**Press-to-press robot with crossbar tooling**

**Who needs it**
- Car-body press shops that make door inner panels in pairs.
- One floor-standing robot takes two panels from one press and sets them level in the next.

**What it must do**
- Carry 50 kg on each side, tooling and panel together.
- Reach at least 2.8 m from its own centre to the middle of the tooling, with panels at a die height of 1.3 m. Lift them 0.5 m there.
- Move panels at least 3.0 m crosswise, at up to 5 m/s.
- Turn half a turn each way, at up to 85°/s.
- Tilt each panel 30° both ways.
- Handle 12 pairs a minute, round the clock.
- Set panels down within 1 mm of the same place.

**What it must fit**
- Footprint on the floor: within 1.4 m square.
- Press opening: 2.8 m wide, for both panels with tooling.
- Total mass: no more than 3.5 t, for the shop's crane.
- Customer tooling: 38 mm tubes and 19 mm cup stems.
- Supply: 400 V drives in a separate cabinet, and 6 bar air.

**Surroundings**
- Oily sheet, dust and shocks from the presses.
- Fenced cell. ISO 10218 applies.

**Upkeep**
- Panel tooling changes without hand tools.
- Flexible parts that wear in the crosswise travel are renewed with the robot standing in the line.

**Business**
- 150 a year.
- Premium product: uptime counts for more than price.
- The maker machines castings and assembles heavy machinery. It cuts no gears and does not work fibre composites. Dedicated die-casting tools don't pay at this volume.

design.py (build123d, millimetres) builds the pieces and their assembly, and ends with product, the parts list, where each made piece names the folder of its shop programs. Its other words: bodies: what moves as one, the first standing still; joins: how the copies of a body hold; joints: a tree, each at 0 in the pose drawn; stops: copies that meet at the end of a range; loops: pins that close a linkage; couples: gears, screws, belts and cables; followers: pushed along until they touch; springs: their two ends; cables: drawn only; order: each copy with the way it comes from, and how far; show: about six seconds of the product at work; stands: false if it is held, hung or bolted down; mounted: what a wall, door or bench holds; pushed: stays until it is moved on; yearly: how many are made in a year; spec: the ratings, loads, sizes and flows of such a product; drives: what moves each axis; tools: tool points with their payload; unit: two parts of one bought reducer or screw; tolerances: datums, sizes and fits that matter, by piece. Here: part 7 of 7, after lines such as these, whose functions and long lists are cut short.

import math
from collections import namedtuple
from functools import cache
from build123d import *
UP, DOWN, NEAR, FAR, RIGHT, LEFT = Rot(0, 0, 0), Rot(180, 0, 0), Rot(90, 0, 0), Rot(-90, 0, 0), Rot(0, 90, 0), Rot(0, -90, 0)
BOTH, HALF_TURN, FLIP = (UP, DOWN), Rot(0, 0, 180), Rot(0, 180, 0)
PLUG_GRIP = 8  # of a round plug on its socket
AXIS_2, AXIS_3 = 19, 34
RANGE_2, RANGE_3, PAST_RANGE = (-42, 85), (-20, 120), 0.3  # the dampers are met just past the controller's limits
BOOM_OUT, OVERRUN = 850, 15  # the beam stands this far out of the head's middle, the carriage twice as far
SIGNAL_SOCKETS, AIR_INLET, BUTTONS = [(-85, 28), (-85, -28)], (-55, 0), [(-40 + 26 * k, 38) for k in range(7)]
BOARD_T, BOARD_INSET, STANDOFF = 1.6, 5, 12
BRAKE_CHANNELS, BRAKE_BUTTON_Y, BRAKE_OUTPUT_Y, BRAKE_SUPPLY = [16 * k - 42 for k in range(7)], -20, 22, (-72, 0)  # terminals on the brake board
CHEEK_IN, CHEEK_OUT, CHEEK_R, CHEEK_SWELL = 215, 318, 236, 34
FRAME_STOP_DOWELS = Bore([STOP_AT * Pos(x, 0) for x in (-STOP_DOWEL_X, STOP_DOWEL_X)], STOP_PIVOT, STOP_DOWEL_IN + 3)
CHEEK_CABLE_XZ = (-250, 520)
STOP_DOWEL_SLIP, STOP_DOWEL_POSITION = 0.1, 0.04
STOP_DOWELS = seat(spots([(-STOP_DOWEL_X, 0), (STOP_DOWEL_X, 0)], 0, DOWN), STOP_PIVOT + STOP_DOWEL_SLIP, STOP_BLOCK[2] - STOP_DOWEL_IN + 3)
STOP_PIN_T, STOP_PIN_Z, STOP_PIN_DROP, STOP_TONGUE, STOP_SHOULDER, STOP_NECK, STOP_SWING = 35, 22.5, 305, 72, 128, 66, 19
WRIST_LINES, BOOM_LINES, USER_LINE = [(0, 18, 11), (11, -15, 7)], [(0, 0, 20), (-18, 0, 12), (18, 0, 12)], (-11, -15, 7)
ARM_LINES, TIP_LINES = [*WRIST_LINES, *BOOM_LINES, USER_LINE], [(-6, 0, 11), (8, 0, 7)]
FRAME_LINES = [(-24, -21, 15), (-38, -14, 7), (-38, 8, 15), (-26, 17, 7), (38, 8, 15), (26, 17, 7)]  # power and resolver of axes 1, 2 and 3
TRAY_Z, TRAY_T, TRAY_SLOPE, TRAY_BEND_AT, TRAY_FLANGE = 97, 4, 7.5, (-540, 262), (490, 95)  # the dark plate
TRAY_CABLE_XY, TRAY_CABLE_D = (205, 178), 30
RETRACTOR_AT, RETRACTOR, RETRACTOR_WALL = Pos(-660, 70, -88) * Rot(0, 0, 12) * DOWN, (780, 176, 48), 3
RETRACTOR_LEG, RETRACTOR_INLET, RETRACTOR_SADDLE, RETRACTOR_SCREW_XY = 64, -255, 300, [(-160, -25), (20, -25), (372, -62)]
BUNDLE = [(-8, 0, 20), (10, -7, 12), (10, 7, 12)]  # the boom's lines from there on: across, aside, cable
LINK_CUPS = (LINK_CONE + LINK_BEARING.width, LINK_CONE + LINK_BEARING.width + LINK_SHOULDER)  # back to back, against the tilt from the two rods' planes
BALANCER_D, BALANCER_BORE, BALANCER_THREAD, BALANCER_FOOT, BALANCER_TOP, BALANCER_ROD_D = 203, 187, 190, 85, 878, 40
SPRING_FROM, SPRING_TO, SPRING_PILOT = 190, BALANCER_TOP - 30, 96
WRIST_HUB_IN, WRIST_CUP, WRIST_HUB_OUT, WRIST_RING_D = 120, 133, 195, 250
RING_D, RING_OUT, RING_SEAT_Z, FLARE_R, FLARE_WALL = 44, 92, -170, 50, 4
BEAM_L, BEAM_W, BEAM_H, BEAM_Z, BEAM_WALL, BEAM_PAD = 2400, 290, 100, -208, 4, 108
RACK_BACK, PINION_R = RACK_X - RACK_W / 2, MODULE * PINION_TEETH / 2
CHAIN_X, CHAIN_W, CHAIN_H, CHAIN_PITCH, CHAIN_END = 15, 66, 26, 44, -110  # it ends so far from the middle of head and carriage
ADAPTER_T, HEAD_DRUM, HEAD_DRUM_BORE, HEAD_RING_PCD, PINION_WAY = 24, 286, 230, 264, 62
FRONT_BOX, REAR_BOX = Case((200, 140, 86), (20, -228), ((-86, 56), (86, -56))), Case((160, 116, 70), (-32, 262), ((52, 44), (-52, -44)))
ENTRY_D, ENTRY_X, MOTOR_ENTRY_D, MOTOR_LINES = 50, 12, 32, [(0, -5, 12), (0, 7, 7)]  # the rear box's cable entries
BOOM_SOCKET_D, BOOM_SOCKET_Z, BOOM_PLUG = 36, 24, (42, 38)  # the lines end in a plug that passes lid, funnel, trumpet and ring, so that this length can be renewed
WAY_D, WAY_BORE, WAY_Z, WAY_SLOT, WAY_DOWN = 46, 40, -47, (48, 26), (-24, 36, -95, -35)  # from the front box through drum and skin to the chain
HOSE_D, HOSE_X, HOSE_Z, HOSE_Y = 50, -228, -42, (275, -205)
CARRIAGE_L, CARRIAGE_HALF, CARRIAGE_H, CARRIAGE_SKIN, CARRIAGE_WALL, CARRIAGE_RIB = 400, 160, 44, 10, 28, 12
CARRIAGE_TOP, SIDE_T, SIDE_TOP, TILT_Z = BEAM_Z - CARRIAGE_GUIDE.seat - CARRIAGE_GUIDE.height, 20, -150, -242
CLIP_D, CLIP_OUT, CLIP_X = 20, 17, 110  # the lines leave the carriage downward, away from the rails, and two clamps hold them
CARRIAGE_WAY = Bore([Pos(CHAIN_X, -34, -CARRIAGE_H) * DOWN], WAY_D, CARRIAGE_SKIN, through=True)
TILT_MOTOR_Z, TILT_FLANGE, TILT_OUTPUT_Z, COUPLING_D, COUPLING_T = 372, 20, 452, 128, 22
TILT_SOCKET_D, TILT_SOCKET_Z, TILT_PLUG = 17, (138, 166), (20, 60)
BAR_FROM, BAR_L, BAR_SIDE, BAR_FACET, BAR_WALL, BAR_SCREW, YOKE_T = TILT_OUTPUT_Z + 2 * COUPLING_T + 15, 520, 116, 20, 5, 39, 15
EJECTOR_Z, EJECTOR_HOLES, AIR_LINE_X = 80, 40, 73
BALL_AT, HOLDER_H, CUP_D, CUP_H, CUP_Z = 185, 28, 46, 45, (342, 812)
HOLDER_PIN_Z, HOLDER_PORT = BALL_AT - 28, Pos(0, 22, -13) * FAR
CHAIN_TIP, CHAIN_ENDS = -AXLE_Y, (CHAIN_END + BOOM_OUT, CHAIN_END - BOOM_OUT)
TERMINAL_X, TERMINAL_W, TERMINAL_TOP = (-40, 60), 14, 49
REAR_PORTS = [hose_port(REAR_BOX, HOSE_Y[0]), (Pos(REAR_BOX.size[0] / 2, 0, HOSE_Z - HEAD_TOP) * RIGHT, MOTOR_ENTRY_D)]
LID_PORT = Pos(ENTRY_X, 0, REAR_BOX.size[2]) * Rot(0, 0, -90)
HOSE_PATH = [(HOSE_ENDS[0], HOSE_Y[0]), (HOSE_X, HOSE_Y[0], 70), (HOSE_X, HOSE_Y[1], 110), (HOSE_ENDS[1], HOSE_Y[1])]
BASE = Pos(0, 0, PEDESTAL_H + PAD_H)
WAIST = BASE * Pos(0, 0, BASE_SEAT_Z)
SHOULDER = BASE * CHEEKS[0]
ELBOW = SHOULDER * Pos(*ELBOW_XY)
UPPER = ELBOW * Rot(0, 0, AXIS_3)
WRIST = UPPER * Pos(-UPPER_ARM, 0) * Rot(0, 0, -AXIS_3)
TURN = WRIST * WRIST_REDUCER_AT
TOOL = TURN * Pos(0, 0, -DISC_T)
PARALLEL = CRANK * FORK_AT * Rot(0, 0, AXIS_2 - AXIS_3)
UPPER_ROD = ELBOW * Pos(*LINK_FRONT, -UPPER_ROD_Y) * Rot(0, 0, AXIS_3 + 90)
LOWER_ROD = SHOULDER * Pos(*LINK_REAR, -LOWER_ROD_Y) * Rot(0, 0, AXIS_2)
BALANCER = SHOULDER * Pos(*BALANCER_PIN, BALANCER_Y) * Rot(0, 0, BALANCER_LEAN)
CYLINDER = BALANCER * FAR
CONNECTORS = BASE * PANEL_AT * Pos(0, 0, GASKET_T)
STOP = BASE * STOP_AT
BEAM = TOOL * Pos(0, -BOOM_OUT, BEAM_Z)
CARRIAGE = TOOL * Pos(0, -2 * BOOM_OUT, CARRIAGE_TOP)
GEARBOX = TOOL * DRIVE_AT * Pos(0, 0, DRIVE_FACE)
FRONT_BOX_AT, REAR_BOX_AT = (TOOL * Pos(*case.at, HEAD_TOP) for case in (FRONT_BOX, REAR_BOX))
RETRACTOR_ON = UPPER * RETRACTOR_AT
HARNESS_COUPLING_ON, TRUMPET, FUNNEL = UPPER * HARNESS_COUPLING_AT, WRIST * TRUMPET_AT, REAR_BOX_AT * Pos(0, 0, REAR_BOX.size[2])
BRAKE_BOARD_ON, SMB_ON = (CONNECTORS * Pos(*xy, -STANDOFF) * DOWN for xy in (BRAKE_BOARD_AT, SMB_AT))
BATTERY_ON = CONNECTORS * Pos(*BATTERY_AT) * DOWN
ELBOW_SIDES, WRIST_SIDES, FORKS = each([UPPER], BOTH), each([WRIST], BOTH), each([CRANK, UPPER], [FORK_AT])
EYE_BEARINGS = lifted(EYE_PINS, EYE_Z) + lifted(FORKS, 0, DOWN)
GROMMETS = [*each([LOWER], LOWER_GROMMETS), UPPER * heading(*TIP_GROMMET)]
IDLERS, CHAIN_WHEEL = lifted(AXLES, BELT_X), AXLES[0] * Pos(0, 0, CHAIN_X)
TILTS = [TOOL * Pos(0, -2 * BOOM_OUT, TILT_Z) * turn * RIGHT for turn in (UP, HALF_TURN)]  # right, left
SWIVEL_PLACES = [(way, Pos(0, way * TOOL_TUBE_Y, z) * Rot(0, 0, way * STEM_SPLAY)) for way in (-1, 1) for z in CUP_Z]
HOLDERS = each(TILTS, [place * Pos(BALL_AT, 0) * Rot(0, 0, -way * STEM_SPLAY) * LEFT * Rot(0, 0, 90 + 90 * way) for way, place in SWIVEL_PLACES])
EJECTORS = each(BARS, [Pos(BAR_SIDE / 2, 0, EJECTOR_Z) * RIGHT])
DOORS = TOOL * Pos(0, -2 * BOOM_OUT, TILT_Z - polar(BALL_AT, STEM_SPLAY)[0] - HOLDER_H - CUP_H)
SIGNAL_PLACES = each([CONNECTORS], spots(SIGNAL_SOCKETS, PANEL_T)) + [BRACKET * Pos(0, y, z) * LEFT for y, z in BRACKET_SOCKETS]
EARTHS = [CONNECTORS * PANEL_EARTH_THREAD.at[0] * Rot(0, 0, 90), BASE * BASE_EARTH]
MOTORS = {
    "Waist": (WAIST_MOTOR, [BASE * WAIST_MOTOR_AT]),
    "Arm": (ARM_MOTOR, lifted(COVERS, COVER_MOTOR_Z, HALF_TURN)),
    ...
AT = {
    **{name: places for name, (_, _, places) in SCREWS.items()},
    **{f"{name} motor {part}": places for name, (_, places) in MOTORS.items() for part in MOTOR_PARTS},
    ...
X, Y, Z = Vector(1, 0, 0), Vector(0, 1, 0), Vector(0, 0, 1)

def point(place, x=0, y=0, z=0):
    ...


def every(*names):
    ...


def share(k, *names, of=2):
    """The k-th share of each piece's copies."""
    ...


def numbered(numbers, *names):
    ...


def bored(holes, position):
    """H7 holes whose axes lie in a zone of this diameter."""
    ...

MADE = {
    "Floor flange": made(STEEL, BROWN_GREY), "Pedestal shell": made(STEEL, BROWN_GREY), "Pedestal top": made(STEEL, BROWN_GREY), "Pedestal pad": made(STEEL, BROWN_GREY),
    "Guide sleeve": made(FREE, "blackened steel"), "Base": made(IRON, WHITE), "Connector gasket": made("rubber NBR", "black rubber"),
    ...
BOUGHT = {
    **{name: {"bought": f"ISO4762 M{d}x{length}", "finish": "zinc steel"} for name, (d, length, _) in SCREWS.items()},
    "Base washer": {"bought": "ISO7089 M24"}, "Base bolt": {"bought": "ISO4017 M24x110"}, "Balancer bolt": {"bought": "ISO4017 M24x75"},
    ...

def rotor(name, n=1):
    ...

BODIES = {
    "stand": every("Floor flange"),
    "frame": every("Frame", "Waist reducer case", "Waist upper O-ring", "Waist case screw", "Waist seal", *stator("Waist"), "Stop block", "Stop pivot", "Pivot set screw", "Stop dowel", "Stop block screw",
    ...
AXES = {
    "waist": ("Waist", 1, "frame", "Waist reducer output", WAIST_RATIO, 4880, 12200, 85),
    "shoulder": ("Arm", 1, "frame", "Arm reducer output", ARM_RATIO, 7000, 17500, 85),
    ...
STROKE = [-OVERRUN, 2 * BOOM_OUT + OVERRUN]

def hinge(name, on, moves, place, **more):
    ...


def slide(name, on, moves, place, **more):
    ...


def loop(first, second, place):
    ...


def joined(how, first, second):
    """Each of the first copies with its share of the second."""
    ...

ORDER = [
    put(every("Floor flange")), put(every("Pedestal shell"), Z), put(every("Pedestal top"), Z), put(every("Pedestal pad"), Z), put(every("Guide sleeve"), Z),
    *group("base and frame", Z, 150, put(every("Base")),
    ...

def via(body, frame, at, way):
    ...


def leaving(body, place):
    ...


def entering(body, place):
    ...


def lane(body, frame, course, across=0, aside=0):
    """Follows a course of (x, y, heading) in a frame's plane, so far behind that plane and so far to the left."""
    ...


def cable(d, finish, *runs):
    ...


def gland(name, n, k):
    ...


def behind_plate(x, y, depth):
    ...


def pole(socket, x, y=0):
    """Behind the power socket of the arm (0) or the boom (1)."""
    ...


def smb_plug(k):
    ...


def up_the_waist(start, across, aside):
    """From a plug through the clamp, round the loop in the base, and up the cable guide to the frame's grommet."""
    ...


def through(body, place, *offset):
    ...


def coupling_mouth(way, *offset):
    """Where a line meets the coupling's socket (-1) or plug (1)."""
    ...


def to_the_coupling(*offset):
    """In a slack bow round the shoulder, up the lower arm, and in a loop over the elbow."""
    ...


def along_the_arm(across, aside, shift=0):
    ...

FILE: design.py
def to_user_socket():
    """Turns back under the coupling, and runs along the near wall."""
    back = [((-564, 104, 20), (0.08, -0.63, 0.77)), ((-536, 90, 40), (1, 0.13, 0)), ((-380, 108, 40), (1, 0.15, 0)), ((-60, 178, 48), X), ((150, TRAY_CABLE_XY[1], 30), X)]
    out = [((*TRAY_CABLE_XY, TRAY_Z - 20), Z), ((*TRAY_CABLE_XY, TRAY_Z + 15), Z)]
    return coupling_mouth(1, 0, 16) + [via("upper arm", UPPER, *step) for step in back + out] + entering("upper arm", SIGNAL_PLACES[3] * Pos(0, 0, -16) * DOWN)


def to_waist_motor(k, y):
    course = [((80, -38 - y, 541), X), ((210, -68 - y, 505), (1, -0.4, 0)), ((290 + y, -165, 560), (0.3, -0.6, 0.75))]
    return [via("frame", BASE, *step) for step in course] + entering("frame", gland("Waist", 0, k))


def to_arm_motor(n, k, x):
    side, (slot_x, slot_z) = 2 * n - 1, CHEEK_CABLE_XZ
    course = [((x - 90, side * 70, slot_z + 25), (-1, side * 0.4, 0)), *(((slot_x + x, side * y, slot_z), side * Y) for y in (CHEEK_IN, CHEEK_OUT + 60))]
    return [via("frame", BASE, *step) for step in course] + entering("frame", gland("Arm", n, k))


def to_wrist_motor(k):
    offset, (across, aside, _) = (22 * k - 11, 15), TIP_LINES[k]
    return (along_the_arm(*offset, -32) + lane("upper arm", UPPER, [(-1080, 45, 192)], across - 20, aside) + through("upper arm", GROMMETS[2], across, aside)
            + lane("wrist", WRIST, [(0, -90, 180), (-105, -10, 120)], across, aside) + entering("wrist", gland("Wrist", 0, k)))


def to_rear_box(k):
    """Out of the arm's far side, round the retractor's saddle, through guide ring and trumpet, and down the funnel to the plug."""
    across, aside, _ = BUNDLE[k]
    leg, level, bend = RETRACTOR_LEG, RETRACTOR[2] / 2, 61
    x, y, z, r = RETRACTOR_INLET + bend, aside - leg, level - bend, bend - across
    turn = [via("upper arm", RETRACTOR_ON, *step) for step in (((x, y, z - r), -X), ((x - r, y, z), Z), ((x, y, z + r), X))]
    saddle = [(RETRACTOR_SADDLE, -leg, 0), (RETRACTOR_SADDLE + leg, 0, 90), (RETRACTOR_SADDLE, leg, 180), (-RETRACTOR[0] / 2 - 10, leg, 180)]
    over_cap = lane("wrist", WRIST * Pos(0, 0, -WRIST_HUB_OUT - 45) * Rot(0, -15, 0), [(25, 5, 195)], across, aside)
    rings = over_cap + through("wrist", AT["Guide ring"][0] * Pos(0, 0, RING_OUT) * RIGHT, across, aside) + lane("wrist", TRUMPET * FAR, [(55, -66, 165), (2, 0, 90)], across, aside)
    lid = [step for depth in (4, BOOM_SOCKET_Z - PLUG_GRIP + BOOM_PLUG[1] - REAR_BOX.size[2]) for step in entering("head", REAR_BOX_AT * LID_PORT * Pos(across, -aside, depth))]
    return along_the_arm(*BOOM_LINES[k][:2]) + turn + lane("upper arm", RETRACTOR_ON * Pos(0, 0, level), saddle, across, aside) + rings + lid


def to_boom_motor(k):
    port = REAR_BOX_AT * REAR_PORTS[1][0] * Pos(*MOTOR_LINES[k][:2])
    return leaving("head", port * Pos(0, 0, TERMINAL_X[1] - REAR_BOX.size[0] / 2)) + leaving("head", port * Pos(0, 0, 60)) + entering("head", gland("Boom", 0, k))


def along_the_boom(*offset):
    """Through hose and front box, down through the head, along the chain and out under the carriage."""
    (x0, y0), (x1, y1), r = HOSE_PATH[0], HOSE_PATH[-1], (BEAM_H + CHAIN_H) / 2 - 1
    bend0, bend1, side, way = HOSE_PATH[1][2], HOSE_PATH[2][2], BEAM * Pos(CHAIN_X, 0) * Plane.YZ.location, CARRIAGE_WAY.at[0].position.Y - BOOM_OUT
    in_hose = [(REAR_BOX.at[0] + TERMINAL_X[0], y0, 180), (HOSE_X + bend0, y0, 180), (HOSE_X, y0 - bend0, 270), (HOSE_X, y1 + bend1, 270), (HOSE_X + bend1, y1, 0), (x1 + 8, y1, 0)]
    drum = [(y, WAY_Z, 0) for y in (FRONT_BOX.at[1] + FRONT_BOX.size[1] / 2 - 10, -HEAD_DRUM_BORE / 2 + 4)]
    return (lane("head", TOOL * Pos(0, 0, HOSE_Z), in_hose, *offset) + lane("head", TOOL * Plane.YZ.location, drum, offset[0], -offset[1])
            + lane("head", side, [(BOOM_OUT + sum(WAY_DOWN[2:]) / 2, 114, 270), (CHAIN_ENDS[0], r, 180)], offset[0], -offset[1])
            + lane("beam", side, [(CHAIN_TIP, r, 180), (CHAIN_TIP - r, 0, 270), (CHAIN_TIP, -r, 0)], offset[0], -offset[1])
            + lane("carriage", side, [(CHAIN_ENDS[1] + 30, -r, 0), (way, -r - 46, 270), (way, CARRIAGE_TOP - CARRIAGE_H - BEAM_Z - 4, 270)], offset[0], -offset[1]))


def tool_lines(k):
    """Tilt motor, resolver, air and valve cable of one side, the last two through the tool coupling, and the vacuum tubes to its cups."""
    side, bar, tilt, lines = 2 * k - 1, ("right crossbar", "left crossbar")[k], TILTS[k], []

    def clipped(across, aside, v):
        bow = via("carriage", CARRIAGE, (CHAIN_X - side * 41, -28 - aside, -CARRIAGE_H - 36 - v), (-side, 0.25, 0))
        return along_the_boom(side * across, aside) + [bow, via("carriage", AT["Cable clamp"][k], (CLIP_OUT + 0.9 * aside, 0, CLIP_D / 2 + 2 + v), side * Y)]

    for n, (d, aside) in enumerate(((8, 4.5), (6, -4.5))):
        end = gland("Tilt", k, n) * Pos(0, 0, TILT_PLUG[1] - PLUG_GRIP)
        under = [via("carriage", tilt, (135, aside, TILT_MOTOR_Z - TILT_SOCKET_Z[n] - 35), Z)]
        lines.append(cable(d, GREY, clipped(14.5, aside, -4), under, entering("carriage", end)))
    for d, aside in ((8, 4.5), (5, -4.5)):
        down = [via("carriage", tilt, (150, aside, 215), Z), via(bar, tilt, (AIR_LINE_X, aside, TILT_OUTPUT_Z), Z)]
        lines.append(cable(d, GREY, clipped(5, aside, 4), down))
        lines.append(cable(d, GREY, leaving(bar, tilt * Pos(AIR_LINE_X, aside, BAR_FROM - YOKE_T)), entering(bar, EJECTORS[k] * Pos(30, aside, 23) * RIGHT)))
    for (way, place), holder in zip(SWIVEL_PLACES, HOLDERS[4 * k:]):
        port = EJECTORS[k] * Pos(-15 if place.position.Z > BAR_FROM else 15, way * 15, 23) * (FAR if way > 0 else NEAR)
        lines.append(cable(6, "clear", leaving(bar, port), entering(bar, holder * HOLDER_PORT)))
    return lines


def brake_terminal(x, y):
    return BRAKE_BOARD_ON * Pos(x, y, BOARD_T + 10)


def earth_lead(k):
    return entering("stand", EARTHS[k] * Pos(18, 0, 2.75) * RIGHT)


GREY, GREEN_YELLOW, MOTOR_POLES = "light grey plastic", "#9ab818 plastic", (-8, -27, 11, 30)
BRAKE_POLES = [(0, x) for x in MOTOR_POLES] + [(1, x) for x in (-20, -32, -44)]
MOTOR_STARTS = [start for k, x in enumerate(MOTOR_POLES) for start in (pole(0, x, -5), smb_plug(k))]
ARM_STARTS = [*MOTOR_STARTS[6:], pole(1, 0), behind_plate(*AIR_INLET, 20), smb_plug(5), behind_plate(*SIGNAL_SOCKETS[1], 16)]
FRAME_ENDS = [to_waist_motor(0, -10), to_waist_motor(1, 10), *(to_arm_motor(n, k, x) for n in range(2) for k, x in enumerate((12, -12)))]
CABLES = [
    *(cable(d, GREY, up_the_waist(start, *offset), end) for start, (*offset, d), end in zip(MOTOR_STARTS, FRAME_LINES, FRAME_ENDS)),
    *(cable(d, GREY, up_the_waist(start, *offset), to_the_coupling(*offset)) for start, (*offset, d) in zip(ARM_STARTS, ARM_LINES)),
    *(cable(line[2], GREY, to_wrist_motor(k)) for k, line in enumerate(WRIST_LINES)),
    *(cable(line[2], GREY, to_rear_box(k)) for k, line in enumerate(BOOM_LINES)),
    cable(USER_LINE[2], GREY, to_user_socket()),
    cable(12, "black rubber", to_boom_motor(0)), cable(7, "black rubber", to_boom_motor(1)), *tool_lines(0), *tool_lines(1),
    cable(7, GREY, leaving("stand", behind_plate(*SIGNAL_SOCKETS[0], 16)), [via("stand", CONNECTORS, (30, 40, -90), X)], entering("stand", smb_plug(7))),
    *(cable(2, finish, leaving("stand", BATTERY_ON * Pos(20 - x, 0, 36)), entering("stand", smb_plug(8) * Pos(x, 0))) for finish, x in (("red plastic", -3), ("black plastic", 3))),
    cable(6, GREY, leaving("stand", pole(1, 28)), [via("stand", CONNECTORS, (-95, 0, -70), X)], entering("stand", brake_terminal(*BRAKE_SUPPLY))),
    *(cable(3, "red plastic", leaving("stand", behind_plate(*button, 26)), entering("stand", brake_terminal(x, BRAKE_BUTTON_Y))) for button, x in zip(BUTTONS, BRAKE_CHANNELS)),
    *(cable(4, GREY, leaving("stand", brake_terminal(x, BRAKE_OUTPUT_Y)), [via("stand", CONNECTORS, (-110, -40, -70 - 5 * k), -X)], entering("stand", pole(*brake_pole, 10)))
      for k, (x, brake_pole) in enumerate(zip(BRAKE_CHANNELS, BRAKE_POLES))),
    cable(5, GREEN_YELLOW, leaving("stand", pole(1, 48)), [via("stand", CONNECTORS, (-145, -45, -36), X), via("stand", CONNECTORS, (-120, -42, -20), (0.3, 0.3, 1))], earth_lead(0)),
    cable(5, GREEN_YELLOW, leaving("stand", pole(0, -48)), [via("stand", CONNECTORS, (-268, 10, -36), -Y), via("stand", CONNECTORS, (-282, -16, -57), (-0.3, 0, -1))], earth_lead(1)),
]

product = {
    "name": "Press-tending robot with telescopic boom and twin crossbar",
    "yearly": 150,
    "pieces": {**{name: {"folder": name.lower().replace(" ", "_"), **piece} for name, piece in MADE.items()}, **BOUGHT},
    "bodies": {**BODIES, **{f"{axis} rotor": rotor(name, n) for axis, (name, n, *_) in AXES.items()}},
    # Screws, lock nuts and the balancer's threads are set with locking liquid, and the arm reducers' output faces with flange sealant
    "joins": [
        *joined("weld", every("Floor flange", "Pedestal top"), every("Pedestal shell")), *joined("weld", every("Pedestal pad"), every("Pedestal top")),
        *joined("weld", every("Rod eye"), every("Upper rod tube", "Lower rod tube")), *joined("weld", every("Balancer tube", "Spring guide"), every("Balancer cap")),
        *joined("press", every("Guide sleeve"), every("Pedestal pad")[:2]), *joined("press", every("Cable guide"), every("Waist reducer output")),
        *joined("press", every("Waist seal", "Stop dowel"), every("Frame")), *joined("press", every("Stop pivot"), every("Stop block")), *joined("press", every("Arm reducer seal"), every("Arm reducer case")),
        *joined("press", every("Counterweight dowel", "Crank bearing inner ring"), every("Crank")), *joined("press", every("Elbow cup", "Elbow seal", "Elbow inner seal", "Crank bearing outer ring"), every("Lower arm")),
        *joined("press", every("Rod pin"), every("Link", "Wrist housing", "Frame", "Link", "Frame")), *joined("press", every("Link seal", "Link cup"), every("Link")),
        *joined("press", every("Eye outer ring"), every("Rod eye", "Balancer eye", "Parallel rod", "Parallel rod")), *joined("press", every("Eye seal"), every("Rod eye", "Balancer eye")),
        *joined("press", every("Eye lip seal"), every("Rod eye", "Balancer eye")), *joined("press", every("Fork seal", "Fork lip seal"), every("Parallel rod")), *joined("press", every("Balancer bush"), every("Balancer cap")),
        *joined("press", every("Wrist shaft"), every("Upper arm")), *joined("press", every("Wrist seal"), every("Wrist housing")), *joined("press", every("Head dowel"), every("Turning disc")),
        *joined("press", every("Fork pin"), every("Crank", "Upper arm")), *joined("press", every("Grommet"), every("Lower arm")), *joined("press", every("Tip grommet", "Waist grommet"), every("Upper arm", "Waist lid")),
        *joined("press", every("Eye cap"), every("Eye nut")), *joined("glue", every("Wear ring", "Flank strip"), every("Wrist reducer case", "Beam")),
        *joined("press", every("Adapter dowel"), every("Head")), *joined("press", every("Carriage dowel"), every("Carriage plate")),
        *joined("press", every("Pinion"), every("Boom gearbox output")), *joined("press", every("Way bush"), every("Front box", "Carriage plate")),
        # The hose's fittings and the entries have lock nuts inside the boxes
        *joined("press", every("Front box", "Rear box"), every("Hose")), *joined("press", every("Cable entry", "Motor cable entry"), every("Rear box lid", "Rear box")),
        *joined("rests", every("Cable chain"), every("Beam")),
        *joined("press", every("Cable bush"), every("Cable plate")), *joined("press", every("Tube plug"), every("Tool tube")),
        *(join for k in range(2) for tube in share(k, "Tool tube") for join in joined("clamp", share(k, "Tube yoke"), [tube])),
        *joined("clamp", every("Swivel clamp"), every("Tool tube")), *joined("press", every("Cup holder"), every("Cup stem")), *joined("press", every("Holder pin"), every("Cup stem")),
    ],
    "joints": [
        hinge("waist", "stand", "frame", WAIST, range=[-180, 180]),
        # The controller keeps the angle between the two arms within 20 and 160 degrees, and the boom clear of the arm; each range is given by itself
        hinge("shoulder", "frame", "lower arm", SHOULDER, range=[end - AXIS_2 for end in RANGE_2], after={"crank": -12}),
        hinge("crank", "frame", "crank", SHOULDER, range=[end - AXIS_3 for end in RANGE_3], after={"shoulder": 31}),
        hinge("elbow", "lower arm", "upper arm", ELBOW),
        hinge("parallel rod", "crank", "parallel rod", PARALLEL),
        hinge("link", "upper arm", "link", ELBOW * Pos(0, 0, -sum(LINK_CUPS) / 2)),
        hinge("lower rod", "frame", "lower rod", LOWER_ROD),
        hinge("upper rod", "link", "upper rod", UPPER_ROD),
        hinge("wrist pivot", "upper arm", "wrist", WRIST),
        hinge("balancer", "frame", "balancer", BALANCER),
        slide("balancer stroke", "balancer", "balancer rod", CYLINDER * Pos(0, 0, BALANCER_TOP)),
        hinge("stop pin", "frame", "stop pin", STOP * Pos(0, 0, STOP_PIN_Z + STOP_PIN_T / 2), range=[-STOP_SWING, STOP_SWING]),
        hinge("wrist turn", "wrist", "head", TURN, range=[-300, 300]),
        slide("boom", "head", "beam", BEAM * FAR, range=STROKE),
        slide("carriage", "beam", "carriage", CARRIAGE * FAR, range=STROKE),
        hinge("pinion", "head", "pinion", GEARBOX),
        hinge("tip idler", "beam", "tip idler", IDLERS[0]),
        hinge("tail idler", "beam", "tail idler", IDLERS[1]),
        hinge("chain idler", "beam", "chain idler", CHAIN_WHEEL),
        *(hinge(f"{side} tilt", "carriage", f"{side} crossbar", tilt * Pos(0, 0, TILT_OUTPUT_Z) * way, range=[-30, 30]) for side, tilt, way in zip(("right", "left"), TILTS, BOTH)),
        *(hinge(f"{axis} rotor", body, f"{axis} rotor", MOTORS[name][1][n - 1]) for axis, (name, n, body, *_) in AXES.items()),
    ],
    "loops": [loop("parallel rod", "upper arm", FORKS[1]), loop("lower rod", "link", EYE_BEARINGS[3]), loop("upper rod", "wrist", EYE_BEARINGS[1]), loop("balancer rod", "upper arm", EYE_BEARINGS[5])],
    "couples": [
        # Rack and pinion are bought as a set and mesh in the open; each is drawn only to its pitch line
        {"follows": "pinion", "drive": "boom", "ratio": math.degrees(1 / PINION_R), "between": ["Pinion-1", "Rack-1"], "unit": True},
        *({"follows": f"{axis} rotor", "drive": "pinion" if axis == "boom" else axis, "ratio": ratio, "between": [f"{name} input gear-{n}", f"{output}-{n}"], "unit": True}
          for axis, (name, n, _, output, ratio, *_) in AXES.items()),
        # One run of the belt is clamped to the head and the other to the carriage, which so travels twice as far as the beam.
        {"follows": "tip idler", "drive": "boom", "between": ["Belt idler wheel-1", "Belt clamp-1"], "belt": "Belt-1"},
        {"follows": "carriage", "drive": "tip idler", "between": ["Middle plate-1", "Belt idler wheel-1"], "belt": "Belt-1"},
        {"follows": "tail idler", "drive": "tip idler", "between": ["Belt idler wheel-2", "Belt idler wheel-1"], "belt": "Belt-1"},
    ],
    "stops": [{"joint": "boom", "at": at, "between": ["Head-1", absorber]} for at, absorber in zip(STROKE, numbered((2, 1), "Shock absorber"))],
    "followers": [{"joint": "stop pin", "between": ["Stop pin-1", "Base-1"], "pushed": True}],
    "springs": [{"copy": copy, "from": ["balancer rod", point(CYLINDER, z=SPRING_FROM)], "to": ["balancer", point(CYLINDER, z=SPRING_TO)]} for copy in every("Outer spring", "Inner spring")],
    "drives": [{"joint": axis, "by": numbered([n], f"{name} motor stator", f"{name} motor rotor"), "rated": rated, "peak": peak, "speed": speed, "brake": True}
               for axis, (name, n, _, _, _, rated, peak, speed) in AXES.items()],
    # The payload is all that hangs on a tool coupling, with the cups that its workpiece needs. These four hold their panel of 4.3 kg with 465 N at 0.7 bar of vacuum.
    "tools": [{"on": bar, "at": point(DOORS, way * sum(CUP_Z) / 2), "payload_kg": 50} for bar, way in zip(every("Crossbar"), (1, -1))],
    # Supply, all from the controller's cabinet, whose two-channel stop circuit cuts the drives and the RELEASE line, so that the brakes close:
    #   400 V from a drive for each motor. First power socket: axis 1 (38 A peak), axes 2 and 3 (50 A), axis 6 (18 A), each by a cable of its own with its brake pair.
    #   Second power socket: boom (40 A) and tilts (5 A), by the 20 mm harness to the rear box, with their brake pairs and 24 V, 1 A for each ejector's suction valve, blow-off valve and vacuum switch.
    #   RELEASE, 24 V, 7 A: second power socket to the brake board, which frees all seven brakes through an 8 A fuse. A 33 V suppressor across each coil lets it close quickly.
    #   24 V, 2 A that the stop circuit does not cut: second power socket to the brake board, through a 2.5 A fuse to seven buttons, one for each brake.
    #   24 V, 0.3 A and the serial link: upper signal socket to the measuring board, which excites and reads all seven resolvers; its 7.2 V battery keeps the turns counted.
    #   Earth: from the power sockets to a screw each on the connector plate and the base, and in each motor's cable to its housing and the link that carries it.
    #   Air, 6 bar: inlet to the rear box's manifold, and on through the tool couplings to both ejectors. Lower signal socket: user signals to the upper arm.
    "cables": CABLES,
    "order": ORDER,
    "show": [
        {"move": {"shoulder": 22, "crank": 6, "waist": 28, "wrist turn": -28}, "seconds": 1.2},
        {"move": {"right tilt": 20, "left tilt": 20, "crank": -8}, "seconds": 0.8},
        {"move": {"waist": -30, "wrist turn": 30, "boom": 2 * BOOM_OUT, "right tilt": -20, "left tilt": -20}, "seconds": 2},
        {"move": {"crank": 6, "right tilt": 0, "left tilt": 0}, "seconds": 0.7},
        {"move": {"shoulder": 0, "crank": 0, "waist": 0, "wrist turn": 0, "boom": 0}, "seconds": 1.6},
    ],
    "tolerances": {"Frame": bored(FRAME_STOP_DOWELS, STOP_DOWEL_POSITION), "Stop block": bored(STOP_DOWELS, STOP_DOWEL_POSITION)},
    "spec": {"grams": 3050000},  # the arm's 2,300 kg; pedestal, boom and tools are estimated at 750 kg
    "stands": False,  # anchored to the floor inside the press line's fence, which is its guard
    "mounted": ["Floor flange-1"],
}
